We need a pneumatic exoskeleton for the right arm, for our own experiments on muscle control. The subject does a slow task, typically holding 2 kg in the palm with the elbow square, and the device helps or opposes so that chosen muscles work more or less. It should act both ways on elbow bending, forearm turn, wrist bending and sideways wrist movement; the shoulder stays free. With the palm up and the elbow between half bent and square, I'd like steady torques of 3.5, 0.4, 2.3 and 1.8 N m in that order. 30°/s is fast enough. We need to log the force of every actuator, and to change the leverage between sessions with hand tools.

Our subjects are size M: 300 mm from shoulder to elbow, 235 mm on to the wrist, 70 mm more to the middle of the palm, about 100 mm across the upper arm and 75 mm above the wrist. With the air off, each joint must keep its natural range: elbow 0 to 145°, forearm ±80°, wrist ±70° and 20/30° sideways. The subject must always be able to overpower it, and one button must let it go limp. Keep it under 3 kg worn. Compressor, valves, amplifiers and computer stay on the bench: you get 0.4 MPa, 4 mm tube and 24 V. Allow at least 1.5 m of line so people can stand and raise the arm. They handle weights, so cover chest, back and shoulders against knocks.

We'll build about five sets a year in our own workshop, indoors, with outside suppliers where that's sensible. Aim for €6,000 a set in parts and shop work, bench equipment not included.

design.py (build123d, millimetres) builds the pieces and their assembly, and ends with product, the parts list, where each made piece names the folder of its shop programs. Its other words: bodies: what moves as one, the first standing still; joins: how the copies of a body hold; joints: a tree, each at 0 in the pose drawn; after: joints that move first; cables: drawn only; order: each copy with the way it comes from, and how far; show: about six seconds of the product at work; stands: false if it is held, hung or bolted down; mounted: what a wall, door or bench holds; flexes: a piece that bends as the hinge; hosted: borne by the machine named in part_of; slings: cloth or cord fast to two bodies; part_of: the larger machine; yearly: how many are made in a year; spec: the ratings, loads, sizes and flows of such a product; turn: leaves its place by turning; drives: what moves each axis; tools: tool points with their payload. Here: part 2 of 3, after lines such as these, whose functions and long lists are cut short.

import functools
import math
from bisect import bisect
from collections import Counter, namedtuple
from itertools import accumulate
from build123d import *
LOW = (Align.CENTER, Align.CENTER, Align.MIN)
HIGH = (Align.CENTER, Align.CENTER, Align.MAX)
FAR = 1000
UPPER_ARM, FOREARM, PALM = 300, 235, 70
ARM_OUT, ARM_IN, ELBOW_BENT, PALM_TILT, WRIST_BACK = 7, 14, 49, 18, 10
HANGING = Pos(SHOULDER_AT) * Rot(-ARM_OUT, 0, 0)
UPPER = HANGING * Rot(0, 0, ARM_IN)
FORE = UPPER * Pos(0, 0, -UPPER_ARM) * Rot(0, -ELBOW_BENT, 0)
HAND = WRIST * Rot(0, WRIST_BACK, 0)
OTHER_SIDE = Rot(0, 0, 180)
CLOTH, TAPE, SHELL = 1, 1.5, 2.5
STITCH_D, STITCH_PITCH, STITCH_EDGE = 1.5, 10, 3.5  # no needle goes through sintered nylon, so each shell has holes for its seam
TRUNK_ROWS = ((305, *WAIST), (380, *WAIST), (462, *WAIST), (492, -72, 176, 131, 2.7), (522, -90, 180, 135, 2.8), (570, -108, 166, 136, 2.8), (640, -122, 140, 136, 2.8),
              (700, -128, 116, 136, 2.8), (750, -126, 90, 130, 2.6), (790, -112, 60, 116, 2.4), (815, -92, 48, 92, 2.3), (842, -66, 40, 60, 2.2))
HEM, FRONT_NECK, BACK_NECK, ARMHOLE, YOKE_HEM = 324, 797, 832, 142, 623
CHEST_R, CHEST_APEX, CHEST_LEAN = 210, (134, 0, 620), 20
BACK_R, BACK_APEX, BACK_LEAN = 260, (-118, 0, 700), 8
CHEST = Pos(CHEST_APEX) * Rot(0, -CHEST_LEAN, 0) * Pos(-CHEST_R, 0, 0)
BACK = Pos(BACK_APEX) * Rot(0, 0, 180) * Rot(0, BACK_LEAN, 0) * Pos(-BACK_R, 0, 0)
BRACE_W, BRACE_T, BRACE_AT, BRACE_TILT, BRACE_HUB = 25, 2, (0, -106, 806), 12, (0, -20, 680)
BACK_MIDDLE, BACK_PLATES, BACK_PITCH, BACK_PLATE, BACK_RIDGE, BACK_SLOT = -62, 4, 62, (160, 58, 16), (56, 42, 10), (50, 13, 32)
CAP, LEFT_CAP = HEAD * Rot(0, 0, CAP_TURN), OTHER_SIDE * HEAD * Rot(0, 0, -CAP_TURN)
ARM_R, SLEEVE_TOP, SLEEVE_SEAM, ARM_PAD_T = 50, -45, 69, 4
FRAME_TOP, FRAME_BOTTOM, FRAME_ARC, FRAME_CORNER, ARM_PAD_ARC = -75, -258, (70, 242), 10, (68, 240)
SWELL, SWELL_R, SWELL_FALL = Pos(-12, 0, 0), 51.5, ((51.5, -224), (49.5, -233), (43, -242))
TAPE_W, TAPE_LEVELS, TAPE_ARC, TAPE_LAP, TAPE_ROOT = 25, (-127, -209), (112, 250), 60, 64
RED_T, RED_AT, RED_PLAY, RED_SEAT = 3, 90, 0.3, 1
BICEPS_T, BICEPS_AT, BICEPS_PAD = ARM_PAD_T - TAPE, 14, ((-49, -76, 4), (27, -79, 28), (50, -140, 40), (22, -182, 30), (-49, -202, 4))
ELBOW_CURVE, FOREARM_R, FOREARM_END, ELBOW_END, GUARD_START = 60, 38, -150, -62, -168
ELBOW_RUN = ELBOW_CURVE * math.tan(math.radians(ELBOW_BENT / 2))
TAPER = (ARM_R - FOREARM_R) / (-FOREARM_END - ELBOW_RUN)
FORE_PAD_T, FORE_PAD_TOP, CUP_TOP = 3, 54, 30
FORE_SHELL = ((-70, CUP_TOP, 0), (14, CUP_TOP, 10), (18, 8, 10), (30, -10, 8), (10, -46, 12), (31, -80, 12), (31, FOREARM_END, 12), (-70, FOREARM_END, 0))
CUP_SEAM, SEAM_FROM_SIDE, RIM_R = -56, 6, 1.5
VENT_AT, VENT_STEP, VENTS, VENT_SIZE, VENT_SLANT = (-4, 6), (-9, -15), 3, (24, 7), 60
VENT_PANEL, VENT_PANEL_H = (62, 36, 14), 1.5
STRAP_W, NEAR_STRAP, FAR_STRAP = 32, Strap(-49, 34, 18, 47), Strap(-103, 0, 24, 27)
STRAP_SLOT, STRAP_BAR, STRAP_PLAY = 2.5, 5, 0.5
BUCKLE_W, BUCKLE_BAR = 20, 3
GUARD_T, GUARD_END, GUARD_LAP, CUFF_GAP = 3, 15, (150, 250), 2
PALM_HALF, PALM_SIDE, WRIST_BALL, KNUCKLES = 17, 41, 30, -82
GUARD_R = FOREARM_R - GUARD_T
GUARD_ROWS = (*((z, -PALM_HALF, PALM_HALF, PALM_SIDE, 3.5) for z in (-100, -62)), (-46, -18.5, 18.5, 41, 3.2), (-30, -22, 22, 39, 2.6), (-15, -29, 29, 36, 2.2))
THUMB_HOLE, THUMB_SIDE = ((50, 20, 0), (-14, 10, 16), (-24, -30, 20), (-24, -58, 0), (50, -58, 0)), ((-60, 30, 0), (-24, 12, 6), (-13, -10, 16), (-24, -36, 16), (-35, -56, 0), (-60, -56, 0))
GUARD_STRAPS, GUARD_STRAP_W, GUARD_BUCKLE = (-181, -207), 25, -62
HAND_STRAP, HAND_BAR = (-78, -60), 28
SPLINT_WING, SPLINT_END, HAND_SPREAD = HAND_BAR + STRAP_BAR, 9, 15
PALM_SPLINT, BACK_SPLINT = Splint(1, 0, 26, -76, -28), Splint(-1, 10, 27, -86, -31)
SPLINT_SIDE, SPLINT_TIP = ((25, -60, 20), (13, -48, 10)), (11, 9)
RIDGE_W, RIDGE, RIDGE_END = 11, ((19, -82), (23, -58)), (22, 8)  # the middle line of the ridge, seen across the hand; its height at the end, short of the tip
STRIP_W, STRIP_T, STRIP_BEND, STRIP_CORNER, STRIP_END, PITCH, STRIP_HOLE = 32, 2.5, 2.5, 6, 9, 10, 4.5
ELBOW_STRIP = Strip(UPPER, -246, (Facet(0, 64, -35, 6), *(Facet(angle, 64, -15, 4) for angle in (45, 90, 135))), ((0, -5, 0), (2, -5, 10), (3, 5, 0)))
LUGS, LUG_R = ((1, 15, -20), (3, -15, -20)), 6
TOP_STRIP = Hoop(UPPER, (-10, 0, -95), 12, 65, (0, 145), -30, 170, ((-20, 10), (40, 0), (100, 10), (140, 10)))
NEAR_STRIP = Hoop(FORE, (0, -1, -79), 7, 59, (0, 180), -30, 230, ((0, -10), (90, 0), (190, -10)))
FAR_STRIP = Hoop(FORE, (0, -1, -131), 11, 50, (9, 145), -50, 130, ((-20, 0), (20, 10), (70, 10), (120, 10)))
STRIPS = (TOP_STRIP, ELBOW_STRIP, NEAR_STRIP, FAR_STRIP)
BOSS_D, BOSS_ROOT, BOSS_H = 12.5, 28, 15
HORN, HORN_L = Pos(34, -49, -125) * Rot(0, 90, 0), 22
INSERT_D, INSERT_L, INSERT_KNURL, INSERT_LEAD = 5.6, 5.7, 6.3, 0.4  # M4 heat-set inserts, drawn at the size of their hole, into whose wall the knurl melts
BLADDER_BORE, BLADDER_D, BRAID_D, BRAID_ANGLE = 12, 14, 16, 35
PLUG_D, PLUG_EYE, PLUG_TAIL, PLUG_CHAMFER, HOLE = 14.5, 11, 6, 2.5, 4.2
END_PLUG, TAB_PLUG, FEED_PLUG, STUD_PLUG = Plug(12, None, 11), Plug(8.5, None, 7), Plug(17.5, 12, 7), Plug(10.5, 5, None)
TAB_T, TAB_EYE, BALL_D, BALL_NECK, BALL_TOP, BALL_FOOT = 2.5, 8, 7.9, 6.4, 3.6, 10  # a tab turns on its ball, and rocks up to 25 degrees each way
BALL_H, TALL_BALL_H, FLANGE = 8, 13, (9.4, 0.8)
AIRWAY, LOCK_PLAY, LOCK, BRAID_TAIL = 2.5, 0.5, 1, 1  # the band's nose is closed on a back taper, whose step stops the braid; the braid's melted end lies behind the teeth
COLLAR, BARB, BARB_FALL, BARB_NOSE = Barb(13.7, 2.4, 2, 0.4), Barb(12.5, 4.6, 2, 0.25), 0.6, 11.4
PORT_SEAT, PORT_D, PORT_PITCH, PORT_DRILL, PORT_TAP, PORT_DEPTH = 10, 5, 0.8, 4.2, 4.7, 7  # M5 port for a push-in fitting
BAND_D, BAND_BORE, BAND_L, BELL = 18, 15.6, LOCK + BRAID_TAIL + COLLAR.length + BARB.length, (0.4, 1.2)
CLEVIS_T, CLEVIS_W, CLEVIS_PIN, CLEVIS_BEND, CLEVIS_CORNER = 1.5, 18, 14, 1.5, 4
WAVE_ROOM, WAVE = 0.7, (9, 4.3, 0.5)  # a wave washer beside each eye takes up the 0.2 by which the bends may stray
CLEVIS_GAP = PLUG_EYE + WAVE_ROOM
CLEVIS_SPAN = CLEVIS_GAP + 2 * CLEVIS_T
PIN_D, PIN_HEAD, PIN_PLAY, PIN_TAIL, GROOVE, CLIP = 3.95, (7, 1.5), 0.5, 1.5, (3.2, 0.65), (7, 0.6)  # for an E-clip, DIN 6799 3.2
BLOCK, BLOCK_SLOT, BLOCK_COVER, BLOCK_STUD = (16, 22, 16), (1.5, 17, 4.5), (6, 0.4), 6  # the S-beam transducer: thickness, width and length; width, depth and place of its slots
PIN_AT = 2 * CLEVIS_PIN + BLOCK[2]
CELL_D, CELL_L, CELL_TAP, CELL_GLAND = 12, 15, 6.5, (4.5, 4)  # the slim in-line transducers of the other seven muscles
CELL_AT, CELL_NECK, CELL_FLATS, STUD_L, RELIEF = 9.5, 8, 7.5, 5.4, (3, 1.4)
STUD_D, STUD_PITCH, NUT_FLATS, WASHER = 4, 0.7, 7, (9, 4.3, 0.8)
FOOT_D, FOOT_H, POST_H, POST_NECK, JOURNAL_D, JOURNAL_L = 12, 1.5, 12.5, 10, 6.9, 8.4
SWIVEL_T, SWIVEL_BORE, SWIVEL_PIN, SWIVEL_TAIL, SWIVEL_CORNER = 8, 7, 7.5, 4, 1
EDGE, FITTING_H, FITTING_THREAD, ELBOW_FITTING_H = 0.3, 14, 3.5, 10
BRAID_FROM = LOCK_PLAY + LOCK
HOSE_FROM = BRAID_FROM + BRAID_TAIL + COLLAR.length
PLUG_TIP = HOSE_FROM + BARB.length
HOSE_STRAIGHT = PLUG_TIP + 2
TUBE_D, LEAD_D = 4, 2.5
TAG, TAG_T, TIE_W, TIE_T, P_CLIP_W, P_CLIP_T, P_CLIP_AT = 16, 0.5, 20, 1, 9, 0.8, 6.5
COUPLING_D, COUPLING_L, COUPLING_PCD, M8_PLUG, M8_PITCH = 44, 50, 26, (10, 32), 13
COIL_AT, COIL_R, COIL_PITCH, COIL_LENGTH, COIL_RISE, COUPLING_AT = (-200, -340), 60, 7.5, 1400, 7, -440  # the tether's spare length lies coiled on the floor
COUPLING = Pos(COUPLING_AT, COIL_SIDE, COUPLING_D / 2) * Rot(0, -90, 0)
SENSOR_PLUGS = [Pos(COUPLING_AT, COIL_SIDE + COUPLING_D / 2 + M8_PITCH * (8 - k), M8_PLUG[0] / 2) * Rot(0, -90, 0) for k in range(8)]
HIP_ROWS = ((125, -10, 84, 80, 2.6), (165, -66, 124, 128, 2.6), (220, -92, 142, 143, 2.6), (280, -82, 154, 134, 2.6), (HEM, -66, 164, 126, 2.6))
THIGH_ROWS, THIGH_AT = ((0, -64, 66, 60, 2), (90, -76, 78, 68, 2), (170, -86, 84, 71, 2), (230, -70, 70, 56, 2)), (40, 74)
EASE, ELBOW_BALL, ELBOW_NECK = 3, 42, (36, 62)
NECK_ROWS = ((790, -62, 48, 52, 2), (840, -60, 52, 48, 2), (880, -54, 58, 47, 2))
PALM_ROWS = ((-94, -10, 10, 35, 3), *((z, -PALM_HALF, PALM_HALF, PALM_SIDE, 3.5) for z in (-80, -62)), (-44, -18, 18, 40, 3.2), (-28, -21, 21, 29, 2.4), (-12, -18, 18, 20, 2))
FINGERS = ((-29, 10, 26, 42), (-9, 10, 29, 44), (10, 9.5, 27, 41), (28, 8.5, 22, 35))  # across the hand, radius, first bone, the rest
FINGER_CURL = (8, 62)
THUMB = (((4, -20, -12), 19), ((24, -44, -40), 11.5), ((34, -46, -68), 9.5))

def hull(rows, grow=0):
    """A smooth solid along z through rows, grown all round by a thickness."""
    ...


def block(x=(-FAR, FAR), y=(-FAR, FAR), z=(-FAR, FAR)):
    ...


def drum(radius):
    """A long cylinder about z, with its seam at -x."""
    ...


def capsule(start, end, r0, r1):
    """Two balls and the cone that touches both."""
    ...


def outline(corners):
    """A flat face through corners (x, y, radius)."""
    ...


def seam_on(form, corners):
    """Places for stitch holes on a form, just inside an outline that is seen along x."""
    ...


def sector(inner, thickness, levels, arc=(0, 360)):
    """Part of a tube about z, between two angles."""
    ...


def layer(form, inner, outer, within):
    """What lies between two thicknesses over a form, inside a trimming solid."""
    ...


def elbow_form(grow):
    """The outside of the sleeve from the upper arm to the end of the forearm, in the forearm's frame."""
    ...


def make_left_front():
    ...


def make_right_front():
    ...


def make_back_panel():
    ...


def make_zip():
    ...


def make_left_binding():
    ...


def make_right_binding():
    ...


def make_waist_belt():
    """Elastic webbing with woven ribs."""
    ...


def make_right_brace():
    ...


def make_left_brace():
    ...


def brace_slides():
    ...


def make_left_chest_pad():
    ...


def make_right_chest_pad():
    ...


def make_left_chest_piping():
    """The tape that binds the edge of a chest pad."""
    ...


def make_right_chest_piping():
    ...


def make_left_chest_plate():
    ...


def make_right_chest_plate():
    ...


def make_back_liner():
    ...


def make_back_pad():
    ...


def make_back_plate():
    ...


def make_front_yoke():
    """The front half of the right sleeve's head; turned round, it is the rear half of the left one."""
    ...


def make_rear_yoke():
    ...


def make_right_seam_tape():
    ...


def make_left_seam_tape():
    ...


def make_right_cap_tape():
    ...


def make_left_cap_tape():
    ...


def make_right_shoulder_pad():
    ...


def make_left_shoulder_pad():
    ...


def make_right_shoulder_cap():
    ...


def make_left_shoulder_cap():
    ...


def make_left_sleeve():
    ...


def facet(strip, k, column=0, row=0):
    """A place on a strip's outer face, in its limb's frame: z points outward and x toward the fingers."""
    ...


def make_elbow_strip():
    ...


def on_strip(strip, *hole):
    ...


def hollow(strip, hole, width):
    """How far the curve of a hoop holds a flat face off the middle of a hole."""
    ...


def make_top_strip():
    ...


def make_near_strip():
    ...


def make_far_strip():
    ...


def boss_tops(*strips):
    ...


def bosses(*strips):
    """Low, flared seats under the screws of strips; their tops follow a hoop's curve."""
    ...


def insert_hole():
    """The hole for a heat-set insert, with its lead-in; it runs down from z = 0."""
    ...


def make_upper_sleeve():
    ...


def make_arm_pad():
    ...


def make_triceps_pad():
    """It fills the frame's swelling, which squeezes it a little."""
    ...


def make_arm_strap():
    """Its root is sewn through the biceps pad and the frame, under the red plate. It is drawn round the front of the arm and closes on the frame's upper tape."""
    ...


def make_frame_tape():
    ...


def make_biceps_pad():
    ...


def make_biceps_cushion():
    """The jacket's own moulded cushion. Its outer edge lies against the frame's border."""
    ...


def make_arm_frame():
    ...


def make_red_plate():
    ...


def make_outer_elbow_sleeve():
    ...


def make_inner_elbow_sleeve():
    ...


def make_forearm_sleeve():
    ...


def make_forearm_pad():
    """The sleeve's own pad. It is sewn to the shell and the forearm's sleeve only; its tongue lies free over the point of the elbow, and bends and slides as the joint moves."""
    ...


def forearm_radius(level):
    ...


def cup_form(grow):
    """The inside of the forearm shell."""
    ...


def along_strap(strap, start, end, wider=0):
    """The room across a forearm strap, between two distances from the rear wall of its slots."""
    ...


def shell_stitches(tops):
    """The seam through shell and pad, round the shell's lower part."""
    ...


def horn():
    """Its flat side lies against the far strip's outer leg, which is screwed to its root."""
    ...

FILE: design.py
def make_forearm_shell():
    """The taut extensors ride on its cup, which keeps their pull off the point of the elbow."""
    tops = [*boss_tops(NEAR_STRIP, FAR_STRIP), HORN]
    vents = [(VENT_AT[0] + k * VENT_STEP[0], VENT_AT[1] + k * VENT_STEP[1]) for k in range(VENTS)]
    with BuildPart() as panel:
        with BuildSketch(Plane.XZ):
            with Locations(vents[VENTS // 2]):
                RectangleRounded(*VENT_PANEL, rotation=VENT_SLANT)
        extrude(amount=80, both=True)
        add(cup_form(SHELL + VENT_PANEL_H), mode=Mode.INTERSECT)
    with BuildPart() as shell:
        add(cup_form(SHELL))
        with BuildSketch(Plane.XZ):
            add(outline(FORE_SHELL))
        extrude(amount=80, both=True, mode=Mode.INTERSECT)
        fillet(shell.edges().filter_by(GeomType.BSPLINE), RIM_R)
        add(panel.part)
        add(bosses(NEAR_STRIP, FAR_STRIP) + horn() - along_strap(FAR_STRAP, 0, ARM_R, STRAP_PLAY))
        with Locations(tops):
            add(insert_hole(), mode=Mode.SUBTRACT)
        with BuildSketch(Plane.XZ):
            with Locations(vents):
                SlotOverall(*VENT_SIZE, rotation=-VENT_SLANT)
        extrude(amount=80, both=True, mode=Mode.SUBTRACT)
        add(cup_form(0), mode=Mode.SUBTRACT)
        for strap in (NEAR_STRAP, FAR_STRAP):
            add([along_strap(strap, 0, STRAP_SLOT, STRAP_PLAY), along_strap(strap, STRAP_SLOT + STRAP_BAR, ARM_R, STRAP_PLAY)], mode=Mode.SUBTRACT)
        with Locations(shell_stitches(tops)):
            Cylinder(STITCH_D / 2, 3 * SHELL, mode=Mode.SUBTRACT)
    return shell.part


def buckle_place(strap):
    """Where a forearm strap's buckle lies: z outward, y along the arm."""
    radius = forearm_radius(strap.level) + FORE_PAD_T
    return Rot(0, 0, -strap.angle) * Pos(radius, 0, strap.level) * Rot(0, math.degrees(math.atan(TAPER)), 0) * Plane.YZ.location


def make_buckle(width):
    """Three-bar slide for a tape."""
    with BuildPart() as buckle:
        with BuildSketch():
            RectangleRounded(BUCKLE_W, width + 2 * BUCKLE_BAR, BUCKLE_BAR)
            RectangleRounded(BUCKLE_W - 2 * BUCKLE_BAR, width, 1, mode=Mode.SUBTRACT)
        extrude(amount=BUCKLE_BAR)
        fillet(buckle.edges().group_by(Axis.Z)[-1], 1)
        with Locations((0, 0, BUCKLE_BAR / 2)):
            Cylinder(1, width + BUCKLE_BAR, rotation=(90, 0, 0))
    return buckle.part


def tape_eye(width):
    with BuildPart() as eye:
        with BuildSketch(Plane.XZ):
            with BuildLine():
                ThreePointArc((-6.5, -1), (0, 4), (6.5, -1))
                Line((6.5, -1), (-6.5, -1))
            make_face()
            with Locations((0, BUCKLE_BAR / 2)):
                Circle(1, mode=Mode.SUBTRACT)
        extrude(amount=width / 2 - 1, both=True)
    return eye.part


def forearm_strap(strap):
    """Webbing that does not stretch. Each end goes round a bar of the shell and is bar-tacked to itself."""
    start, bar = STRAP_SLOT - TAPE, (STRAP_SLOT, STRAP_SLOT + STRAP_BAR)
    with BuildPart() as webbing:
        add([elbow_form(FORE_PAD_T) & along_strap(strap, bar[1], 2 * ARM_R), cup_form(SHELL + TAPE) & along_strap(strap, start, bar[1] + TAPE)])
        add([elbow_form(0), layer(cup_form, 0, SHELL, along_strap(strap, *bar, STRAP_PLAY))], mode=Mode.SUBTRACT)
        add(buckle_place(strap) * tape_eye(STRAP_W))
    return webbing.part


def make_near_strap():
    return forearm_strap(NEAR_STRAP)


def make_far_strap():
    return forearm_strap(FAR_STRAP)


def make_cuff():
    """The free end of the sleeve; the forearm turns inside it."""
    with BuildPart() as cuff:
        add(sector(FOREARM_R - CLOTH, CLOTH, (GUARD_START + CUFF_GAP, FOREARM_END)))
    return cuff.part


# ================================================================ wrist guard

GUARD_BUCKLE_AT = Rot(0, 0, -GUARD_BUCKLE) * Pos(FOREARM_R + TAPE, 0, 0) * Plane.YZ.location


def guard_form(grow):
    """The inside of the wrist guard, in the hand's frame: flat on the palm, and round on the forearm."""
    back = math.radians(WRIST_BACK)
    cuff = ((z, -GUARD_R / math.cos(back), GUARD_R / math.cos(back), GUARD_R, 2, -z * math.tan(back)) for z in range(GUARD_END // 3, FOREARM + GUARD_START + 2 * GUARD_END, GUARD_END))
    return hull((*((*row, 0) for row in GUARD_ROWS), *cuff), grow)


def make_guard():
    """A skater's guard of spacer knit, in one piece from the forearm to the knuckles, and open on the thumb's side. It is drawn on after the jacket, bends with the wrist, and carries none of the muscles' pull."""
    with BuildPart() as thumb:
        with BuildSketch(Plane.XZ):
            add(outline(THUMB_HOLE))
        extrude(amount=2 * PALM_SIDE, both=True)
        with BuildSketch(Plane.YZ):
            add(outline(THUMB_SIDE))
        extrude(amount=2 * PALM_SIDE, both=True, mode=Mode.INTERSECT)
    with BuildPart() as guard:
        add(layer(guard_form, 0, GUARD_T, block(z=(KNUCKLES, FAR)) & Rot(0, -WRIST_BACK, 0) * block(z=(-FAR, FOREARM + GUARD_START))))
        add([thumb.part, block(y=(-FAR, -SPLINT_WING - TAPE), z=(-FAR, HAND_STRAP[1] + STRAP_BAR))], mode=Mode.SUBTRACT)
    return guard.part


def make_guard_strap():
    """It draws the guard tight and hooks down on itself."""
    with BuildPart() as strap:
        add(sector(FOREARM_R, TAPE, (-GUARD_STRAP_W / 2, GUARD_STRAP_W / 2)))
        add(sector(FOREARM_R + TAPE, TAPE, (-GUARD_STRAP_W / 2, GUARD_STRAP_W / 2), GUARD_LAP))
    return strap.part


def make_buckled_strap():
    with BuildPart() as strap:
        add(sector(FOREARM_R, TAPE, (-GUARD_STRAP_W / 2, GUARD_STRAP_W / 2)))
        add(GUARD_BUCKLE_AT * tape_eye(GUARD_STRAP_W))
    return strap.part


def make_hand_strap():
    """Webbing that does not stretch. It goes round a bar of each splint, is drawn tight and hooks down on itself, three layers thick, where it bears in the fork of the thumb."""
    with BuildPart() as strap:
        add(layer(guard_form, 0, GUARD_T + SHELL + TAPE, block(y=(-FAR, TAPE - HAND_BAR), z=HAND_STRAP)))
        add(block(y=(-FAR, -SPLINT_WING - TAPE)) - guard_form(GUARD_T + TAPE), mode=Mode.SUBTRACT)
        add(block(y=(-SPLINT_WING - TAPE, 0)) & guard_form(GUARD_T), mode=Mode.SUBTRACT)
        add(block(y=(-SPLINT_WING, -HAND_BAR)) & guard_form(GUARD_T + SHELL), mode=Mode.SUBTRACT)
    return strap.part


def hand_boss(splint, side):
    """The top of a boss on a splint: x toward the elbow, z outward."""
    return Plane((splint.face * splint.boss, splint.middle + side * HAND_SPREAD, splint.level), x_dir=(0, 0, 1), z_dir=(splint.face, 0, 0)).location


# The tops of all bosses: one under each screw of a strip, the horn, and one under each post on the hand.
MOUNTS = [*(strip.limb * top for strip in STRIPS for top in boss_tops(strip)), FORE * HORN, *(HAND * hand_boss(splint, side) for splint in (PALM_SPLINT, BACK_SPLINT) for side in (-1, 1))]
TOP_END, ARM_END, NEAR_END, FORE_END = accumulate(len(strip.screws) for strip in STRIPS)
CLIP_MOUNT, HORN_MOUNT = ARM_END - 1, FORE_END + 1
# Strips and posts bear on their inserts, so that no screw draws its insert out: each is flush, or lies with its rim on the curve of a hoop.
INSERT_DEPTHS = [hollow(strip, screw, INSERT_D) for strip in STRIPS for screw in strip.screws] + [0] * (len(MOUNTS) - FORE_END)


def splint_ridge(splint):
    """A round rib along the middle of a splint."""
    with BuildPart() as ridge:
        with BuildLine(Plane.XZ) as middle:
            ThreePointArc(*RIDGE, (RIDGE_END[0], splint.tip - RIDGE_END[1]))
        with BuildSketch(Plane(middle.line @ 0, x_dir=(0, 1, 0), z_dir=middle.line % 0)):
            Circle(RIDGE_W / 2)
        sweep(path=middle.line)
        fillet(ridge.faces().filter_by(GeomType.PLANE).edges(), RIDGE_W / 2 - 1)
    return ridge.part


def spoon(splint):
    """A splint follows the guard from the knuckles up the heel of the hand, which takes the muscles' pull and keeps it from tipping."""
    tops = [hand_boss(splint, side) for side in (-1, 1)]
    end, edge = splint.level - SPLINT_END, (*SPLINT_SIDE, (SPLINT_TIP[0], splint.tip, SPLINT_TIP[1]))
    corners = [(splint.middle + edge[0][0], end, SPLINT_END), *((splint.middle + y, z, radius) for y, z, radius in edge),
               *((splint.middle - y, z, radius) for y, z, radius in edge[:0:-1]), (-SPLINT_WING, HAND_STRAP[1] + STRAP_BAR, STRAP_BAR), (-SPLINT_WING, end, STRAP_BAR)]
    stitches = [place for place in seam_on(guard_form(GUARD_T + SHELL / 2), corners) if place.position.X * splint.face > 0 and place.position.Z > HAND_STRAP[1]
                and abs(place.position.Y - splint.middle) > RIDGE_W / 2 + STITCH_D and place.position.Y > STRAP_BAR - HAND_BAR]
    with BuildPart() as plate:
        add(guard_form(GUARD_T + SHELL) & block(x=sorted((0, splint.face * FAR))))
        with Locations(tops):
            Cone(BOSS_ROOT / 2, BOSS_D / 2, BOSS_H, align=HIGH)
        add(Pos(0, splint.middle) * Rot(0, 0, 90 - 90 * splint.face) * splint_ridge(splint))
        with BuildSketch(Plane.YZ):
            add(outline(corners))
            with Locations((STRAP_SLOT / 2 - HAND_BAR, sum(HAND_STRAP) / 2)):
                Rectangle(STRAP_SLOT, HAND_STRAP[1] - HAND_STRAP[0] + 2 * STRAP_PLAY, mode=Mode.SUBTRACT)
        extrude(amount=2 * PALM_SIDE, both=True, mode=Mode.INTERSECT)
        add(guard_form(GUARD_T), mode=Mode.SUBTRACT)
        with Locations(tops):
            add(insert_hole(), mode=Mode.SUBTRACT)
        with Locations(stitches):
            Cylinder(STITCH_D / 2, 2 * SHELL, mode=Mode.SUBTRACT)
    return plate.part


def make_palm_splint():
    return spoon(PALM_SPLINT)


def make_back_splint():
    return spoon(BACK_SPLINT)


# ================================================================ air muscles

def barb_profile(plug):
    """(radius, z) from a plug's shoulder to its tip: the band's lock, the collar's teeth for the braid, then those for the bladder, which is stretched over them and squeezed by a fifth."""
    points = [(PLUG_D / 2, 0), (COLLAR.root / 2, 0), (COLLAR.root / 2, LOCK_PLAY), (PLUG_D / 2, BRAID_FROM), (COLLAR.root / 2, BRAID_FROM)]
    for start, barb in ((BRAID_FROM + BRAID_TAIL, COLLAR), (HOSE_FROM, BARB)):
        for k in range(barb.teeth):
            z = start + k * barb.length / barb.teeth
            points += [(barb.root / 2, z), (barb.root / 2 + barb.height, z + BARB_FALL)]
        points.append((barb.root / 2, start + barb.length))
    return [(r, plug.shoulder + z) for r, z in (*points[:-1], (BARB_NOSE / 2, PLUG_TIP))]


def port(plug):
    return Pos(0, PLUG_EYE / 2, plug.port) * Rot(-90, 0, 0)


def airway(plug):
    """The seat of the fitting, and the way from it to the tip of the barb."""
    with BuildPart() as passage:
        with Locations((0, 0, plug.port)):
            Cylinder(AIRWAY / 2, 2 * PLUG_TIP, align=LOW)
        with Locations(port(plug)):
            Box(PLUG_D, PORT_SEAT, PLUG_D, align=LOW)
            Cylinder(PORT_D / 2, PORT_TAP, align=HIGH)
            Cylinder(PORT_DRILL / 2, PORT_DEPTH, align=HIGH)
    return passage.part


def make_end_plug():
    """The closed plug under the block transducer. Its barb points to +z, and its square eye takes the clevis pin along x."""
    with BuildPart() as plug:
        with BuildSketch(Plane.XZ):
            Polygon((0, -PLUG_TAIL), (PLUG_D / 2 - PLUG_CHAMFER, -PLUG_TAIL), (PLUG_D / 2, PLUG_CHAMFER - PLUG_TAIL), *barb_profile(END_PLUG), (0, END_PLUG.shoulder + PLUG_TIP), align=None)
        revolve(axis=Axis.Z)
        with BuildSketch(Plane.XY.offset(END_PLUG.flats)):
            Circle(PLUG_D)
            Rectangle(PLUG_EYE, PLUG_EYE, mode=Mode.SUBTRACT)
        extrude(amount=-END_PLUG.flats - PLUG_TAIL, mode=Mode.SUBTRACT)
        Cylinder(HOLE / 2, PLUG_D, rotation=(0, 90, 0), mode=Mode.SUBTRACT)
    return plug.part


def tab_waste(flats):
    """What is cut from a round end to leave a flat tab, with its eye along x."""
    with BuildPart() as waste:
        with BuildSketch(Plane.XY.offset(flats)):
            Circle(PLUG_D)
            Rectangle(TAB_T, 3 * PLUG_D, mode=Mode.SUBTRACT)
        extrude(amount=-flats - PLUG_D)
        Cylinder(TAB_EYE / 2, PLUG_D, rotation=(0, 90, 0))
        with Locations([Rot(0, side, 0) * Pos(0, 0, TAB_T / 2) for side in (-90, 90)]):
            Cone(TAB_EYE / 2, TAB_EYE / 2 + EDGE, EDGE, align=HIGH)
    return waste.part


def tab_plug(kind):
    with BuildPart() as plug:
        with BuildSketch(Plane.XZ):
            with BuildLine():
                CenterArc((0, 0), PLUG_D / 2, -90, 90)
                Polyline((PLUG_D / 2, 0), *barb_profile(kind), (0, kind.shoulder + PLUG_TIP), (0, -PLUG_D / 2))
            make_face()
        revolve(axis=Axis.Z)
        add(tab_waste(kind.flats), mode=Mode.SUBTRACT)
    return plug.part


def make_tab_plug():
    """The closed far end of a muscle."""
    return tab_plug(TAB_PLUG)


def make_feed_plug():
    """The far end of the outer flexor, which takes its air."""
    with BuildPart() as plug:
        add(tab_plug(FEED_PLUG))
        add(airway(FEED_PLUG), mode=Mode.SUBTRACT)
    return plug.part


def stud_profile():
    """(radius, distance from the face behind it) of an M4 stud, from its tip to the end of its relief."""
    return [(RELIEF[0] / 2, STUD_L), (STUD_D / 2, STUD_L - (STUD_D - RELIEF[0]) / 2), (STUD_D / 2, RELIEF[1]), (RELIEF[0] / 2, RELIEF[1]), (RELIEF[0] / 2, 0)]


def make_stud_plug():
    """It screws into an in-line transducer, and takes the muscle's air."""
    with BuildPart() as plug:
        with BuildSketch(Plane.XZ):
            Polygon((0, -STUD_L), *((r, -z) for r, z in stud_profile()), (PLUG_D / 2, 0), *barb_profile(STUD_PLUG), (0, STUD_PLUG.shoulder + PLUG_TIP), align=None)
        revolve(axis=Axis.Z)
        add(airway(STUD_PLUG), mode=Mode.SUBTRACT)
    return plug.part


NECK_AT = math.sqrt(CELL_D ** 2 - CELL_NECK ** 2) / 2


def make_cell_tab():
    """It screws into the other end of an in-line transducer."""
    with BuildPart() as tab:
        with BuildSketch(Plane.XZ):
            with BuildLine():
                ThreePointArc((0, -CELL_D / 2), (CELL_D / 2, 0), (CELL_NECK / 2, NECK_AT))
                Polyline((CELL_NECK / 2, NECK_AT), (CELL_NECK / 2, CELL_AT), *((r, CELL_AT + z) for r, z in reversed(stud_profile())), (0, CELL_AT + STUD_L), (0, -CELL_D / 2))
            make_face()
        revolve(axis=Axis.Z)
        add(tab_waste(CELL_FLATS), mode=Mode.SUBTRACT)
    return tab.part


def band_outside(bore):
    """Crimping keeps the area of the band's wall."""
    return round(math.sqrt(BAND_D ** 2 - BAND_BORE ** 2 + bore ** 2), 2)


def make_end_band():
    """As crimped. It waits on the hose until bladder and braid are seen to be home against their stops, and is then slid over both. The die stops short of its mouth, which stays a bell for the hose to bend in."""
    bores = ((COLLAR.root, 0), ((COLLAR.root + PLUG_D) / 2, LOCK / 2), (BAND_BORE, LOCK), (BAND_BORE, BAND_L - BELL[1]), (BAND_BORE + 2 * BELL[0], BAND_L))
    with BuildPart() as band:
        with BuildSketch(Plane.XZ):
            Polygon(*((band_outside(bore) / 2, z) for bore, z in bores), *((bore / 2, z) for bore, z in reversed(bores)), align=None)
        revolve(axis=Axis.Z)
    return band.part


def make_clevis():
    """It stands on its web, with the pin along x."""
    height = CLEVIS_PIN + CLEVIS_W / 2
    with BuildPart() as clevis:
        with BuildSketch(Plane.XZ):
            RectangleRounded(CLEVIS_SPAN, 2 * height, CLEVIS_BEND + CLEVIS_T, align=(Align.CENTER, Align.MIN))
            with Locations((0, CLEVIS_T)):
                RectangleRounded(CLEVIS_GAP, 2 * height, CLEVIS_BEND, align=(Align.CENTER, Align.MIN), mode=Mode.SUBTRACT)
        extrude(amount=CLEVIS_W / 2, both=True)
        with BuildSketch(Plane.YZ):
            RectangleRounded(CLEVIS_W, 2 * height, CLEVIS_CORNER)
            with Locations((0, CLEVIS_PIN)):
                Circle(HOLE / 2, mode=Mode.SUBTRACT)
        extrude(amount=CLEVIS_SPAN, both=True, mode=Mode.INTERSECT)
        Cylinder(HOLE / 2, 4 * CLEVIS_T, mode=Mode.SUBTRACT)
    return clevis.part


GROOVE_AT = CLEVIS_SPAN + PIN_PLAY
PIN_L = GROOVE_AT + GROOVE[1] + PIN_TAIL


def make_clevis_pin():
    """Its head stands on z = 0, and its shank points to -z."""
    with BuildPart() as pin:
        Cylinder(PIN_HEAD[0] / 2, PIN_HEAD[1], align=LOW)
        Cylinder(PIN_D / 2, PIN_L, align=HIGH)
        ends = pin.edges().filter_by(GeomType.CIRCLE).sort_by(Axis.Z)
        chamfer([ends[0], ends[-1]], EDGE)
        with BuildSketch(Plane.XY.offset(-GROOVE_AT)):
            Circle(PIN_D)
            Circle(GROOVE[0] / 2, mode=Mode.SUBTRACT)
        extrude(amount=-GROOVE[1], mode=Mode.SUBTRACT)
    return pin.part


def post_profile():
    """(radius, z) from the rim of the foot to the top."""
    return [(FOOT_D / 2, FOOT_H), (POST_NECK / 2, POST_H), (JOURNAL_D / 2, POST_H), (JOURNAL_D / 2, POST_H + JOURNAL_L - EDGE), (JOURNAL_D / 2 - EDGE, POST_H + JOURNAL_L)]


def make_anchor_post():
    """Its screw clamps it to the strip with 3000 N, so that the foot stays flat and the screw is not bent. The swivel turns on its journal, under a washer."""
    with BuildPart() as post:
        with BuildSketch(Plane.XZ):
            Polygon((HOLE / 2, 0), (FOOT_D / 2 - EDGE, 0), (FOOT_D / 2, EDGE), *post_profile(), (HOLE / 2, POST_H + JOURNAL_L), align=None)
        revolve(axis=Axis.Z)
    return post.part


BALL_HALF = math.sqrt(BALL_D ** 2 - BALL_NECK ** 2) / 2


def ball_post(height):
    """A ball on a foot. The tab lies between the foot's shoulder and the flange of the screw that clamps the post."""
    with BuildPart() as post:
        with BuildSketch(Plane.XZ):
            with BuildLine():
                ball = ThreePointArc((BALL_NECK / 2, height - BALL_HALF), (BALL_D / 2, height), (BALL_NECK / 2, height + BALL_HALF))
                Polyline(ball @ 1, (BALL_NECK / 2, height + BALL_TOP), (HOLE / 2, height + BALL_TOP), (HOLE / 2, 0), (BALL_FOOT / 2 - EDGE, 0), (BALL_FOOT / 2, EDGE), (BALL_FOOT / 2, FOOT_H),
                         (FLANGE[0] / 2, height - BALL_TOP), (BALL_NECK / 2, height - BALL_TOP), ball @ 0)
            make_face()
        revolve(axis=Axis.Z)
    return post.part


def make_ball_post():
    return ball_post(BALL_H)


def make_tall_ball_post():
    """It lifts the outer flexor, taut and swollen, clear of the near strip."""
    return ball_post(TALL_BALL_H)


def swivel_outline():
    reach = SWIVEL_PIN + SWIVEL_TAIL
    with BuildSketch() as flat:
        Circle(PLUG_EYE / 2)
        Rectangle(reach, PLUG_EYE, align=(Align.MIN, Align.CENTER))
        fillet(flat.vertices().group_by(Axis.X)[-1], SWIVEL_CORNER)
    return flat.face()


def make_swivel():
    """It turns dry on the post, and the transducer tilts on the pin through its tail, so that the transducer feels only the pull."""
    with BuildPart() as swivel:
        extrude(swivel_outline(), amount=SWIVEL_T, dir=(0, 0, 1))
        Cylinder(SWIVEL_BORE / 2, SWIVEL_T, align=LOW, mode=Mode.SUBTRACT)
        with Locations((SWIVEL_PIN, 0, SWIVEL_T / 2)):
            Cylinder(HOLE / 2, 2 * PLUG_EYE, rotation=(90, 0, 0), mode=Mode.SUBTRACT)
    return swivel.part


def make_block_transducer():
    """S-beam tension cell with an M4 stud at each end; its lead leaves toward +y."""
    thickness, width, length = BLOCK
    gap, depth, level = BLOCK_SLOT
    with BuildPart() as cell:
        with BuildSketch(Plane.YZ):
            RectangleRounded(width, length, 1)
            with Locations([(side * width / 2, side * level) for side in (-1, 1)]):
                SlotOverall(2 * depth, gap, mode=Mode.SUBTRACT)
        extrude(amount=thickness / 2, both=True)
        with Locations([Rot(0, side, 0) * Pos(0, 0, thickness / 2) for side in (-90, 90)]):
            Cylinder(BLOCK_COVER[0] / 2, BLOCK_COVER[1], align=HIGH, mode=Mode.SUBTRACT)
        with Locations([Rot(end, 0, 0) * Pos(0, 0, length / 2) for end in (0, 180)]):
            Cylinder(STUD_D / 2, BLOCK_STUD, align=LOW)
        Cylinder(CELL_GLAND[0] / 2, width / 2 + CELL_GLAND[1], rotation=(-90, 0, 0), align=LOW)
    return cell.part


def make_transducer():
    """In-line tension cell, tapped M4 at each end; its lead leaves toward +y."""
    with BuildPart() as cell:
        Cylinder(CELL_D / 2, CELL_L)
        chamfer(cell.edges().filter_by(GeomType.CIRCLE), 2 * EDGE)
        Cylinder(CELL_GLAND[0] / 2, CELL_D / 2 + CELL_GLAND[1], rotation=(-90, 0, 0), align=LOW)
        with Locations([Rot(end, 0, 0) * Pos(0, 0, CELL_L / 2) for end in (0, 180)]):
            Cylinder(STUD_D / 2, CELL_TAP, align=HIGH, mode=Mode.SUBTRACT)
    return cell.part


def make_air_fitting():
    """Straight push-in fitting, M5 x 0.8 for 4 mm tube, with its gasket."""
    with BuildPart() as fitting:
        Cylinder(PORT_D / 2, FITTING_THREAD, align=HIGH)
        with BuildSketch():
            RegularPolygon(4, 6, major_radius=False, rotation=30)
        extrude(amount=6)
        Cylinder(3.9, FITTING_H - 2, align=LOW)
        Cylinder(3, FITTING_H, align=LOW)
        with Locations((0, 0, FITTING_H)):
            Cylinder(3.9, 1, align=HIGH)
            Cylinder(TUBE_D / 2, 10, align=HIGH, mode=Mode.SUBTRACT)
        Cylinder(AIRWAY / 2, 2 * FITTING_H, mode=Mode.SUBTRACT)
    return fitting.part


MOUTH, ELBOW_MOUTH = Pos(0, 0, FITTING_H), Pos(0, 0, ELBOW_FITTING_H) * Rot(0, 90, 0) * Pos(0, 0, FITTING_H)


def make_air_elbow():
    """Swivelling push-in elbow, M5 x 0.8 for 4 mm tube, with its gasket."""
    with BuildPart() as elbow:
        Cylinder(PORT_D / 2, FITTING_THREAD, align=HIGH)
        with BuildSketch():
            RegularPolygon(4, 6, major_radius=False, rotation=30)
        extrude(amount=4)
        Cylinder(3.5, ELBOW_FITTING_H, align=LOW)
        with Locations(ELBOW_MOUTH):
            Cylinder(3.9, FITTING_H + 4, align=HIGH)
            Cylinder(TUBE_D / 2, 10, align=HIGH, mode=Mode.SUBTRACT)
            Cylinder(AIRWAY / 2, FITTING_H + 2, align=HIGH, mode=Mode.SUBTRACT)
        with Locations((0, 0, ELBOW_FITTING_H)):
            Cylinder(AIRWAY / 2 - 0.1, 2 * ELBOW_FITTING_H, align=HIGH, mode=Mode.SUBTRACT)
    return elbow.part


# Where a post stands, where its nut bears, and the way by which the nut slides out from under the strip's nearer edge. A post on an insert has no nut.
Seat = namedtuple("Seat", "top under out", defaults=(None, None))


def seat(strip, *hole):
    """A hole of a strip. Inside a hoop's arc the nut bears on two of its flats."""
    top, row = strip.limb * on_strip(strip, *hole), hole[-1]
    rise = hollow(strip, hole, NUT_FLATS)
    edge = max(STRIP_W / 2 - abs(row), LUG_R)
    return Seat(top, top * Pos(0, 0, -STRIP_T - rise) * Rot(180, 0, 0), way(top, -math.copysign(edge + NUT_FLATS, row), 0, 0))


def hand_seat(splint, side):
    return Seat(HAND * hand_boss(splint, side))


def spot(frame, *point):
    return list((frame * Pos(point or (0, 0, 0))).position)


def way(frame, *direction):
    return list((frame * Pos(direction or (0, 0, 1))).position - frame.position)


def via(frame, *points):
    return [(frame * Pos(p)).position for p in points]


ELBOW_PAIR, WRIST_PAIR = ("upper arm", "forearm"), ("forearm", "hand")


ALONG = Rot(0, 90, 0)
# One end of a muscle: its hole, the heading of its pull about the post (0 is along the arm), and how far the pull tilts outward.
End = namedtuple("End", "hole heading lift")

class Muscle:
    """One muscle between two ball posts, with the places of its parts: tab, transducer and stud plug at the near end, and a tab plug at the far one.
    way: points of the slack hose; clock: the side on which port and lead lie; swing: the way its fitting points, if that is an elbow."""
    kinds, fed, far_height, half_cell = (STUD_PLUG, TAB_PLUG), 0, BALL_H, CELL_D / 2

    def __init__(self, bodies, near, far, way, clock, swing=None):
        self.bodies, self.way, self.wrist, self.angled = bodies, way, bodies == WRIST_PAIR, swing is not None
        self.holes = near.hole, far.hole
        self.near, self.far = (end.hole.top * Rot(0, 0, end.heading) for end in (near, far))
        self.plugs = [self.near_plug(near.lift, clock), self.far * Pos(0, 0, self.far_height) * Rot(0, -far.lift, 0) * ALONG]
        self.shoulders = [plug * Pos(0, 0, kind.shoulder) for plug, kind in zip(self.plugs, self.kinds)]
        self.port = self.plugs[self.fed] * port(self.kinds[self.fed]) * Rot(0, 0, swing or 0)
        self.mouth = self.port * (ELBOW_MOUTH if self.angled else MOUTH)
        self.gland = self.cell * Pos(0, self.half_cell + CELL_GLAND[1], 0) * Rot(-90, 0, 0)

    def near_plug(self, lift, clock):
        self.tab = self.near * Pos(0, 0, BALL_H) * Rot(0, -lift, 0) * ALONG
        self.cell = self.tab * Pos(0, 0, CELL_AT + CELL_L / 2) * Rot(0, 0, clock)
        return self.cell * Pos(0, 0, CELL_L / 2)

    def path(self, start):
        (a, a1), (b, b1) = (via(shoulder, (0, 0, start), (0, 0, HOSE_STRAIGHT)) for shoulder in self.shoulders)
        return Wire([Edge.make_line(a, a1), Edge.make_spline([a1, *self.way, b1], tangents=[(a1 - a).normalized(), (b - b1).normalized()], scale=False), Edge.make_line(b1, b)])


class ClevisMuscle(Muscle):
    """The outer flexor hangs from a swivel by a block transducer between two crossed clevises, and takes its air at the far end."""
    kinds, fed, far_height, half_cell = (END_PLUG, FEED_PLUG), 1, TALL_BALL_H, BLOCK[1] / 2

    def near_plug(self, lift, clock):
        self.swivel, self.washer = self.near * Pos(0, 0, POST_H), self.near * Pos(0, 0, POST_H + JOURNAL_L)
        middle = self.swivel * Pos(SWIVEL_PIN, -WAVE_ROOM / 2, SWIVEL_T / 2) * Rot(0, -lift, 0) * ALONG * Pos(0, 0, PIN_AT / 2)
        self.cell = middle * Rot(0, 0, clock)
        self.clevises = [middle * turn * Pos(0, 0, BLOCK[2] / 2) for turn in (Rot(180, 0, 90), Rot(0, 0, 180))]
        self.pins = [clevis * Pos(CLEVIS_SPAN / 2, 0, CLEVIS_PIN) * ALONG for clevis in self.clevises]
        return self.clevises[1] * Pos(-WAVE_ROOM / 2, 0, CLEVIS_PIN)


# The flexors run down either side of the upper arm, and the extensors over the elbow's cup. The four long muscles from the forearm to the hand lie slack until they are filled.
MUSCLES = {
    "Outer flexor": ClevisMuscle(ELBOW_PAIR, End(seat(TOP_STRIP, 0, 10), 16, 10), End(seat(FAR_STRIP, -10, -10), 121, -3), via(UPPER, (59, -98, -215), (78, -92, -251)), 180),
    "Inner flexor": Muscle(ELBOW_PAIR, End(seat(TOP_STRIP, 160, 10), -15, -2), End(seat(NEAR_STRIP, 200, 10), -153, -1), via(UPPER, (-11, 70, -201)), 90, -90),
    "Outer extensor": Muscle(ELBOW_PAIR, End(seat(ELBOW_STRIP, *LUGS[0]), -7, 1), End(seat(NEAR_STRIP, 70, 10), 178, 7), via(FORE, (-76, -34, -8)), 70, -90),
    "Inner extensor": Muscle(ELBOW_PAIR, End(seat(ELBOW_STRIP, *LUGS[1]), 7, 1), End(seat(NEAR_STRIP, 120, 10), 182, 7), via(FORE, (-76, 33, -8)), 110, -90),
    "Outer palm": Muscle(WRIST_PAIR, End(Seat(FORE * HORN), -8, 9), End(hand_seat(PALM_SPLINT, -1), 19, 15), via(FORE, (78, -37, -251), (64, -19, -275)), -110),
    "Inner palm": Muscle(WRIST_PAIR, End(seat(NEAR_STRIP, 230, -10), -25, -15), End(hand_seat(PALM_SPLINT, 1), -1, 10), via(FORE, (85, 39, -171), (73, 29, -215)), 180),
    "Outer back": Muscle(WRIST_PAIR, End(seat(NEAR_STRIP, 20, -10), -8, -2), End(hand_seat(BACK_SPLINT, -1), -18, 15), via(FORE, (-30, -73, -235), (-46, -61, -259)), 180),
    "Inner back": Muscle(WRIST_PAIR, End(seat(NEAR_STRIP, 130, -10), 11, 15), End(hand_seat(BACK_SPLINT, 1), 62, 0), via(FORE, (-67, 48, -184), (-65, 65, -256)), 45),
}
BLOCK_MUSCLE = MUSCLES["Outer flexor"]
ANCHORS = [(m, hole) for m in MUSCLES.values() for hole in m.holes]


def hose(muscle, start, bore, outside):
    path = MUSCLES[muscle].path(start)
    with BuildPart() as tube:
        with BuildSketch(Plane(path @ 0, z_dir=path % 0)):
            Circle(outside / 2)
            Circle(bore / 2, mode=Mode.SUBTRACT)
        sweep(path=path)
    return tube.part


def make_bladder(muscle):
    return hose(muscle, HOSE_FROM, BLADDER_BORE, BLADDER_D)


def make_braid(muscle):
    return hose(muscle, BRAID_FROM, BLADDER_D, BRAID_D)


# ================================================================ tether

# The way of each muscle's air tube: points that move with its fitting, of which the last two carry its tag and its tie, then those that hang free.
# Each goes on through the coil, which gives it over 1.4 m: enough for a raised arm of a wearer who stands.
TUBE_WAYS = {
    "Outer flexor": (((78, -304, 314), (36, -338, 274), (4, -360, 218)), ((-22, -386, 145), (-76, -400, 66))),
    "Inner flexor": (((-76, -152, 516), (-92, -160, 480), (-106, -173, 426)), ((-122, -196, 350), (-124, -262, 227), (-112, -344, 128), (-134, -398, 56))),
    "Outer extensor": (((-59, -305, 356), (-53, -324, 296)), ((-60, -368, 207), (-100, -412, 92))),
    "Inner extensor": (((-86, -209, 344), (-86, -222, 282), (-88, -243, 232)), ((-94, -304, 156), (-112, -414, 62))),
    "Outer palm": (((135, -275, 300), (119, -318, 273), (88, -346, 234)), ((0, -402, 146), (-84, -430, 66))),
    "Inner palm": (((104, -142, 392), (92, -136, 428)), ((40, -133, 462), (-30, -133, 478), (-95, -140, 496), (-169, -165, 475), (-228, -205, 415), (-222, -290, 280), (-140, -394, 140), (-136, -434, 56))),
    "Outer back": (((54, -298, 246), (48, -326, 192)), ((36, -378, 128), (-40, -434, 66))),
    "Inner back": (((-4, -242, 210), (-24, -282, 170)), ((-42, -350, 110), (-84, -440, 30))),
}
# A lead is tied to its tube. The outer flexor's runs down behind the arm frame instead, through a clip on the elbow strip, and falls from there.
LEAD_WAY, LEAD_FALL = via(UPPER, (-44, -62, -142), (-69, -16, -192)), ((-86, -246, 416), (-106, -268, 360), (-122, -326, 250), (-126, -382, 110))
LEAD_BESIDE, LEAD_OVER, TIE_PITCH, TIE_LOOP, STRAIGHT_IN = 4.5, (4, 0, ELBOW_FITTING_H + 10), (TUBE_D + LEAD_D) / 2, (TUBE_D + LEAD_D, TUBE_D), 70
LEAD_CLIP = ELBOW_STRIP.limb * facet(ELBOW_STRIP, *ELBOW_STRIP.screws[1]) * OTHER_SIDE
P_CLIP_BORE = LEAD_D
P_CLIP_EYE = Pos(0, P_CLIP_AT, P_CLIP_T + P_CLIP_BORE / 2)


def coil(lane):
    """Points and directions of one line in the coil, from the top turn down to where it leaves along the floor."""
    radius = COIL_R + lane * COIL_PITCH
    steps = 6 * math.ceil(COIL_LENGTH / (math.tau * radius))
    frames = [Pos(*COIL_AT, TUBE_D / 2 + COIL_RISE * (steps - k) / 6) * Rot(0, 0, -60 * k) * Pos(0, -radius) for k in range(steps + 1)]
    return [["trunk", spot(frame), way(frame, -1, 0, 0)] for frame in (*frames, frames[-1] * Pos(-COIL_R - 5 * COIL_PITCH, 0))]


def line(start, body, riding, hanging, lane, end):
    """Points of a tube or lead, each with its body and direction, from the frame start through its lane of the coil to the frame end."""
    turns = coil(lane)
    points = [start.position, *map(Vector, riding), *map(Vector, hanging), Vector(turns[0][1])]
    ways = [Vector(way(start)), *((b - a).normalized() + (c - b).normalized() for a, b, c in zip(points, points[1:], points[2:]))]
    free = [[body if k <= len(riding) else "trunk", list(p), list(d.normalized())] for k, (p, d) in enumerate(zip(points, ways))]
    return [*free, *turns, *(["trunk", spot(end, 0, 0, z), way(end)] for z in (-STRAIGHT_IN, 0))]


def socket(k):
    return Rot(0, 0, 360 * k / len(MUSCLES)) * Pos(COUPLING_PCD / 2, 0, 0)


def air_tube(k, name):
    m = MUSCLES[name]
    return line(m.mouth, m.bodies[m.fed], *TUBE_WAYS[name], k, COUPLING * socket(k))


def on_tube(k, name):
    """A place at each of a tube's own points: z runs along it, and -x is the side on which its lead lies."""
    m, places = MUSCLES[name], []
    away = Vector(way(m.port, 0, 0, -1) if m.angled else way(m.plugs[m.fed]))
    for _, point, direction in air_tube(k, name)[1:sum(map(len, TUBE_WAYS[name])) + 1]:
        away = away.project_to_plane(Plane((0, 0, 0), z_dir=direction))
        places.append(Plane(point, x_dir=away, z_dir=direction).location)
    return places


def tie_at(name):
    return len(TUBE_WAYS[name][0]) - 1


def sensor_lead(k, name):
    m = MUSCLES[name]
    if m is BLOCK_MUSCLE:
        riding, hanging = [*LEAD_WAY, *via(LEAD_CLIP * P_CLIP_EYE, *((x, 0, 0) for x in (PITCH, 0, -PITCH)))], LEAD_FALL
    else:
        beside = [spot(place, -(TIE_PITCH if p == tie_at(name) else LEAD_BESIDE), 0, 0) for p, place in enumerate(on_tube(k, name))]
        riding, hanging = via(m.port, LEAD_OVER) * m.angled + beside[:tie_at(name) + 1], beside[tie_at(name) + 1:]
    return line(m.gland, m.bodies[0], riding, hanging, k - 0.5, SENSOR_PLUGS[k])


TAGS = [on_tube(k, name)[tie_at(name) - 1] * Rot(0, 0, math.copysign(90, way(m.port)[1]) * m.angled) for k, (name, m) in enumerate(MUSCLES.items())]
TIES = {name: on_tube(k, name)[tie_at(name)] for k, (name, m) in enumerate(MUSCLES.items()) if m is not BLOCK_MUSCLE}


def make_lead_tie():
    """A turn of hook-and-loop tape round a tube and its lead, so that the tube takes a tug on the tether."""
    with BuildPart() as tie:
        with BuildSketch():
            with Locations((-LEAD_D / 2, 0)):
                SlotOverall(TIE_LOOP[0] + 2 * TIE_T, TIE_LOOP[1] + 2 * TIE_T)
                SlotOverall(*TIE_LOOP, mode=Mode.SUBTRACT)
        extrude(amount=TIE_W / 2, both=True)
    return tie.part


def make_lead_clip():
    """A P-clip; the lead runs along x."""
    with BuildPart() as clip:
        with BuildSketch():
            Circle(P_CLIP_W / 2)
            Rectangle(P_CLIP_W, P_CLIP_AT, align=(Align.CENTER, Align.MIN))
            Circle(STRIP_HOLE / 2, mode=Mode.SUBTRACT)
        extrude(amount=P_CLIP_T)
        with Locations(P_CLIP_EYE * Rot(0, 90, 0)):
            Cylinder(P_CLIP_BORE / 2 + P_CLIP_T - 0.1, P_CLIP_W)
            Cylinder(P_CLIP_BORE / 2, P_CLIP_W, mode=Mode.SUBTRACT)
    return clip.part


def make_tube_tag():
    """A paper flag with the number of the channel."""
    with BuildPart() as tag:
        with BuildSketch():
            Circle(TUBE_D / 2 + TAG_T)
            Rectangle(TAG, TAG_T, align=(Align.MIN, Align.CENTER))
            Circle(TUBE_D / 2, mode=Mode.SUBTRACT)
        extrude(amount=TAG / 2, both=True)
    return tag.part


def make_tube_coupling():
    """The plug half of a keyed coupling for eight 4 mm tubes."""
    with BuildPart() as coupling:
        Cylinder(COUPLING_D / 2 - 4, COUPLING_L, align=LOW)
        with Locations((0, 0, COUPLING_L)):
            Cylinder(COUPLING_D / 2, COUPLING_L / 2, align=HIGH)
        chamfer(coupling.edges().filter_by(GeomType.CIRCLE).group_by(SortBy.RADIUS)[-1], 1)
        with Locations([socket(k) for k in range(len(MUSCLES))]):
            Cylinder(TUBE_D / 2, 20, mode=Mode.SUBTRACT)
            Cylinder(AIRWAY / 2, 2 * COUPLING_L, mode=Mode.SUBTRACT)
    return coupling.part


def make_sensor_plug():
    """Keyed M8 x 1 plug with four pins, IEC 61076-2-104, moulded onto a transducer's lead."""
    diameter, length = M8_PLUG
    with BuildPart() as plug:
        Cylinder(4, length, align=LOW)
        chamfer(plug.edges().sort_by(Axis.Z)[0], 1.5)
        with Locations((0, 0, length - 6)):
            Cylinder(diameter / 2, 8, align=HIGH)
        with Locations((0, 0, length)):
            Cylinder(2.8, 6, align=HIGH, mode=Mode.SUBTRACT)
        Cylinder(LEAD_D / 2, 16, mode=Mode.SUBTRACT)
    return plug.part


# ================================================================ standard parts

def make_button_screw(length):
    """ISO 7380, M4."""
    with BuildPart() as screw:
        with BuildSketch(Plane.XZ):
            with BuildLine():
                Polyline((1.6, 2.2), (0, 2.2), (0, -length), (1.55, -length), (2, 0.45 - length), (2, 0), (3.8, 0), (3.8, 0.4))
                ThreePointArc((3.8, 0.4), (2.85, 1.5), (1.6, 2.2))
            make_face()
        revolve(axis=Axis.Z)
        with BuildSketch(Plane.XY.offset(2.2)):
            RegularPolygon(1.25, 6, major_radius=False)
        extrude(amount=-1.3, mode=Mode.SUBTRACT)
    return screw.part


def make_flange_screw(length):
    """ISO 7380-2, M4."""
    with BuildPart() as screw:
        add(make_button_screw(length))
        with BuildSketch():
            Circle(FLANGE[0] / 2)
        extrude(amount=FLANGE[1])
    return screw.part


def make_nut(height, collar=0):
    """M4 nut; a lock nut has a collar."""
    with BuildPart() as nut:
        with BuildSketch():
            RegularPolygon(NUT_FLATS / 2, 6, major_radius=False)
        extrude(amount=height)
        Cylinder(3.3, height + collar, align=LOW)
        Cylinder(2, height + collar, align=LOW, mode=Mode.SUBTRACT)
    return nut.part


def make_ring(outside, bore, height, align=LOW):
    with BuildPart() as ring:
        Cylinder(outside / 2, height, align=align)
        Cylinder(bore / 2, height, align=align, mode=Mode.SUBTRACT)
    return ring.part


def make_pin_clip():
    """DIN 6799, open toward +x."""
    with BuildPart() as clip:
        with BuildSketch():
            Circle(CLIP[0] / 2)
            Circle(GROOVE[0] / 2, mode=Mode.SUBTRACT)
            Rectangle(CLIP[0], 2.7, align=(Align.MIN, Align.CENTER), mode=Mode.SUBTRACT)
        extrude(amount=CLIP[1])
    return clip.part


# ================================================================ the wearer, whose bones are the frame

def make_wearer_trunk():
    with BuildPart() as trunk:
        add(hull(TRUNK_ROWS, -EASE))
        split(bisect_by=Plane.XY.offset(HEM))
        add(CHEST * (drum(CHEST_R - EASE) + block(x=(-FAR, CHEST_R / 2))), mode=Mode.INTERSECT)
        add(BACK * drum(BACK_R - EASE), mode=Mode.INTERSECT)
        add(hull(NECK_ROWS), mode=Mode.SUBTRACT)
    return trunk.part


def make_wearer_neck():
    with BuildPart() as neck:
        add(hull(NECK_ROWS))
    return neck.part


def make_wearer_hips():
    with BuildPart() as hips:
        add(hull(HIP_ROWS))
        with Locations((THIGH_AT[0], THIGH_AT[1]), (THIGH_AT[0], -THIGH_AT[1])):
            add(hull(THIGH_ROWS))
    return hips.part


def make_wearer_upper_arm():
    neck, full = ELBOW_NECK
    with BuildPart() as arm:
        with BuildSketch(Plane.XZ):
            Polygon((0, ELBOW_RUN - UPPER_ARM), (neck, ELBOW_RUN - UPPER_ARM), (ARM_R - CLOTH, full - UPPER_ARM), (ARM_R - CLOTH, FRAME_TOP), (0, FRAME_TOP), align=None)
            with Locations((0, -UPPER_ARM)):
                Circle(ELBOW_BALL, mode=Mode.SUBTRACT)
        revolve(axis=Axis.Z)
    return arm.part


def make_wearer_forearm():
    end = GUARD_END - FOREARM
    with BuildPart() as arm:
        with BuildSketch(Plane.XZ):
            Polygon((0, end), (GUARD_R, end), (GUARD_R, GUARD_START), (FOREARM_R - CLOTH, FOREARM_END), (ARM_R - CLOTH, -ELBOW_RUN), (0, -ELBOW_RUN), align=None)
            Circle(ELBOW_BALL)
            split(bisect_by=Plane.YZ)
            with Locations((0, -FOREARM)):
                Circle(WRIST_BALL, mode=Mode.SUBTRACT)
        revolve(axis=Axis.Z)
    return arm.part


def make_wearer_wrist():
    (root, radius), *_ = THUMB
    with BuildPart() as wrist:
        add(guard_form(0) & Rot(0, -WRIST_BACK, 0) * block(z=(-GUARD_T, GUARD_END)))
        Sphere(WRIST_BALL, mode=Mode.SUBTRACT)
        with Locations(root):
            Sphere(radius, mode=Mode.SUBTRACT)
    return wrist.part


def make_wearer_carpus():
    with BuildPart() as carpus:
        Sphere(WRIST_BALL)
    return carpus.part


def make_wearer_hand():
    with BuildPart() as hand:
        add(hull(PALM_ROWS))
        for across, radius, first, rest in FINGERS:
            knuckle = Pos(-2, across, -84) * Rot(0, -FINGER_CURL[0], 0)
            middle = knuckle * Pos(0, 0, 10 - first) * Rot(0, -FINGER_CURL[1], 0)
            add(capsule(knuckle.position, middle.position, radius, radius - 0.5))
            add(capsule(middle.position, (middle * Pos(0, 0, 8 - rest)).position, radius - 1, radius - 2))
        for (start, r0), (end, r1) in zip(THUMB, THUMB[1:]):
            add(capsule(start, end, r0 - 0.5, r1))
        Sphere(WRIST_BALL, rotation=(0, 0, 40), mode=Mode.SUBTRACT)
    return hand.part


if __name__ == "__main__":
    muscles = list(MUSCLES.values())
    in_line = [m for m in muscles if m is not BLOCK_MUSCLE]
    front_yoke, rear_yoke, left_sleeve, back_plate = make_front_yoke(), make_rear_yoke(), make_left_sleeve(), make_back_plate()
    frame_tape, forearm_sleeve, buckle, slide = make_frame_tape(), make_forearm_sleeve(), make_buckle(STRAP_W), make_buckle(BRACE_W)
    stud_plug, closed_plug, cell_tab, end_band, low_post = make_stud_plug(), make_tab_plug(), make_cell_tab(), make_end_band(), make_ball_post()
    clevis, clevis_pin, transducer, air_fitting, air_elbow = make_clevis(), make_clevis_pin(), make_transducer(), make_air_fitting(), make_air_elbow()
    anchor_screw, hand_screw, short_screw = make_flange_screw(20), make_flange_screw(16), make_button_screw(8)
    stud_nut, lock_nut = make_nut(3.2), make_nut(3.2, 1.8)
    insert, wave_washer, pin_clip = make_ring(INSERT_D, 4, INSERT_L, HIGH), make_ring(*WAVE), make_pin_clip()
    tube_tag, lead_tie, sensor_plug = make_tube_tag(), make_lead_tie(), make_sensor_plug()
    assembly = Compound(children=[
        Location() * make_back_panel(),  # Back panel-1
        Location() * make_right_front(),  # Right front-1
        Location() * make_left_front(),  # Left front-1
        Location() * make_zip(),  # Zip-1
        Location() * make_right_binding(),  # Right neck binding-1
        Location() * make_left_binding(),  # Left neck binding-1
        Pos(0, 0, HEM) * make_waist_belt(),  # Waist belt-1
        Location() * make_right_brace(),  # Right shoulder strap-1
        Location() * make_left_brace(),  # Left shoulder strap-1
        *[place * slide for place in brace_slides()],  # Shoulder slide
        CHEST * make_right_chest_pad(),  # Right chest pad-1
        CHEST * make_left_chest_pad(),  # Left chest pad-1
        CHEST * make_right_chest_piping(),  # Right chest piping-1
        CHEST * make_left_chest_piping(),  # Left chest piping-1
        CHEST * make_right_chest_plate(),  # Right chest plate-1
        CHEST * make_left_chest_plate(),  # Left chest plate-1
        BACK * Pos(0, 0, BACK_MIDDLE) * make_back_liner(),  # Back liner-1
        BACK * Pos(0, 0, BACK_MIDDLE) * make_back_pad(),  # Back pad-1
        *[BACK * Pos(0, 0, BACK_MIDDLE + BACK_PITCH * (k - (BACK_PLATES - 1) / 2)) * back_plate for k in range(BACK_PLATES)],  # Back plate
        *[place * front_yoke for place in (Location(), OTHER_SIDE)],  # Front yoke
        *[place * rear_yoke for place in (Location(), OTHER_SIDE)],  # Rear yoke
        Location() * make_right_seam_tape(),  # Right seam tape-1
        Location() * make_left_seam_tape(),  # Left seam tape-1
        Location() * make_right_cap_tape(),  # Right cap tape-1
        Location() * make_left_cap_tape(),  # Left cap tape-1
        CAP * make_right_shoulder_pad(),  # Right shoulder pad-1
        LEFT_CAP * make_left_shoulder_pad(),  # Left shoulder pad-1
        CAP * make_right_shoulder_cap(),  # Right shoulder cap-1
        LEFT_CAP * make_left_shoulder_cap(),  # Left shoulder cap-1
        *[OTHER_SIDE * HANGING * Rot(0, 0, turn) * left_sleeve for turn in (0, 180)],  # Left sleeve
        UPPER * make_upper_sleeve(),  # Upper sleeve-1
        UPPER * make_arm_pad(),  # Arm pad-1
        UPPER * make_triceps_pad(),  # Triceps pad-1
        UPPER * Pos(0, 0, TAPE_LEVELS[0]) * make_arm_strap(),  # Arm strap-1
        UPPER * Rot(0, 0, -BICEPS_AT) * make_biceps_pad(),  # Biceps pad-1
        UPPER * Rot(0, 0, -BICEPS_AT) * make_biceps_cushion(),  # Biceps cushion-1
        UPPER * make_arm_frame(),  # Arm frame-1
        UPPER * Rot(0, 0, -RED_AT) * make_red_plate(),  # Red plate-1
        *[UPPER * SWELL * Pos(0, 0, level) * frame_tape for level in TAPE_LEVELS],  # Frame tape
        UPPER * make_top_strip(),  # Top strip-1
        UPPER * make_elbow_strip(),  # Elbow strip-1
        FORE * make_outer_elbow_sleeve(),  # Outer elbow sleeve-1
        FORE * make_inner_elbow_sleeve(),  # Inner elbow sleeve-1
        *[FORE * Rot(0, 0, turn) * forearm_sleeve for turn in (0, 180)],  # Forearm sleeve
        FORE * make_forearm_pad(),  # Forearm pad-1
        FORE * make_forearm_shell(),  # Forearm shell-1
        FORE * make_near_strap(),  # Near strap-1
        FORE * make_far_strap(),  # Far strap-1
        *[FORE * buckle_place(strap) * buckle for strap in (NEAR_STRAP, FAR_STRAP)],  # Buckle
        FORE * make_near_strip(),  # Near strip-1
        FORE * make_far_strip(),  # Far strip-1
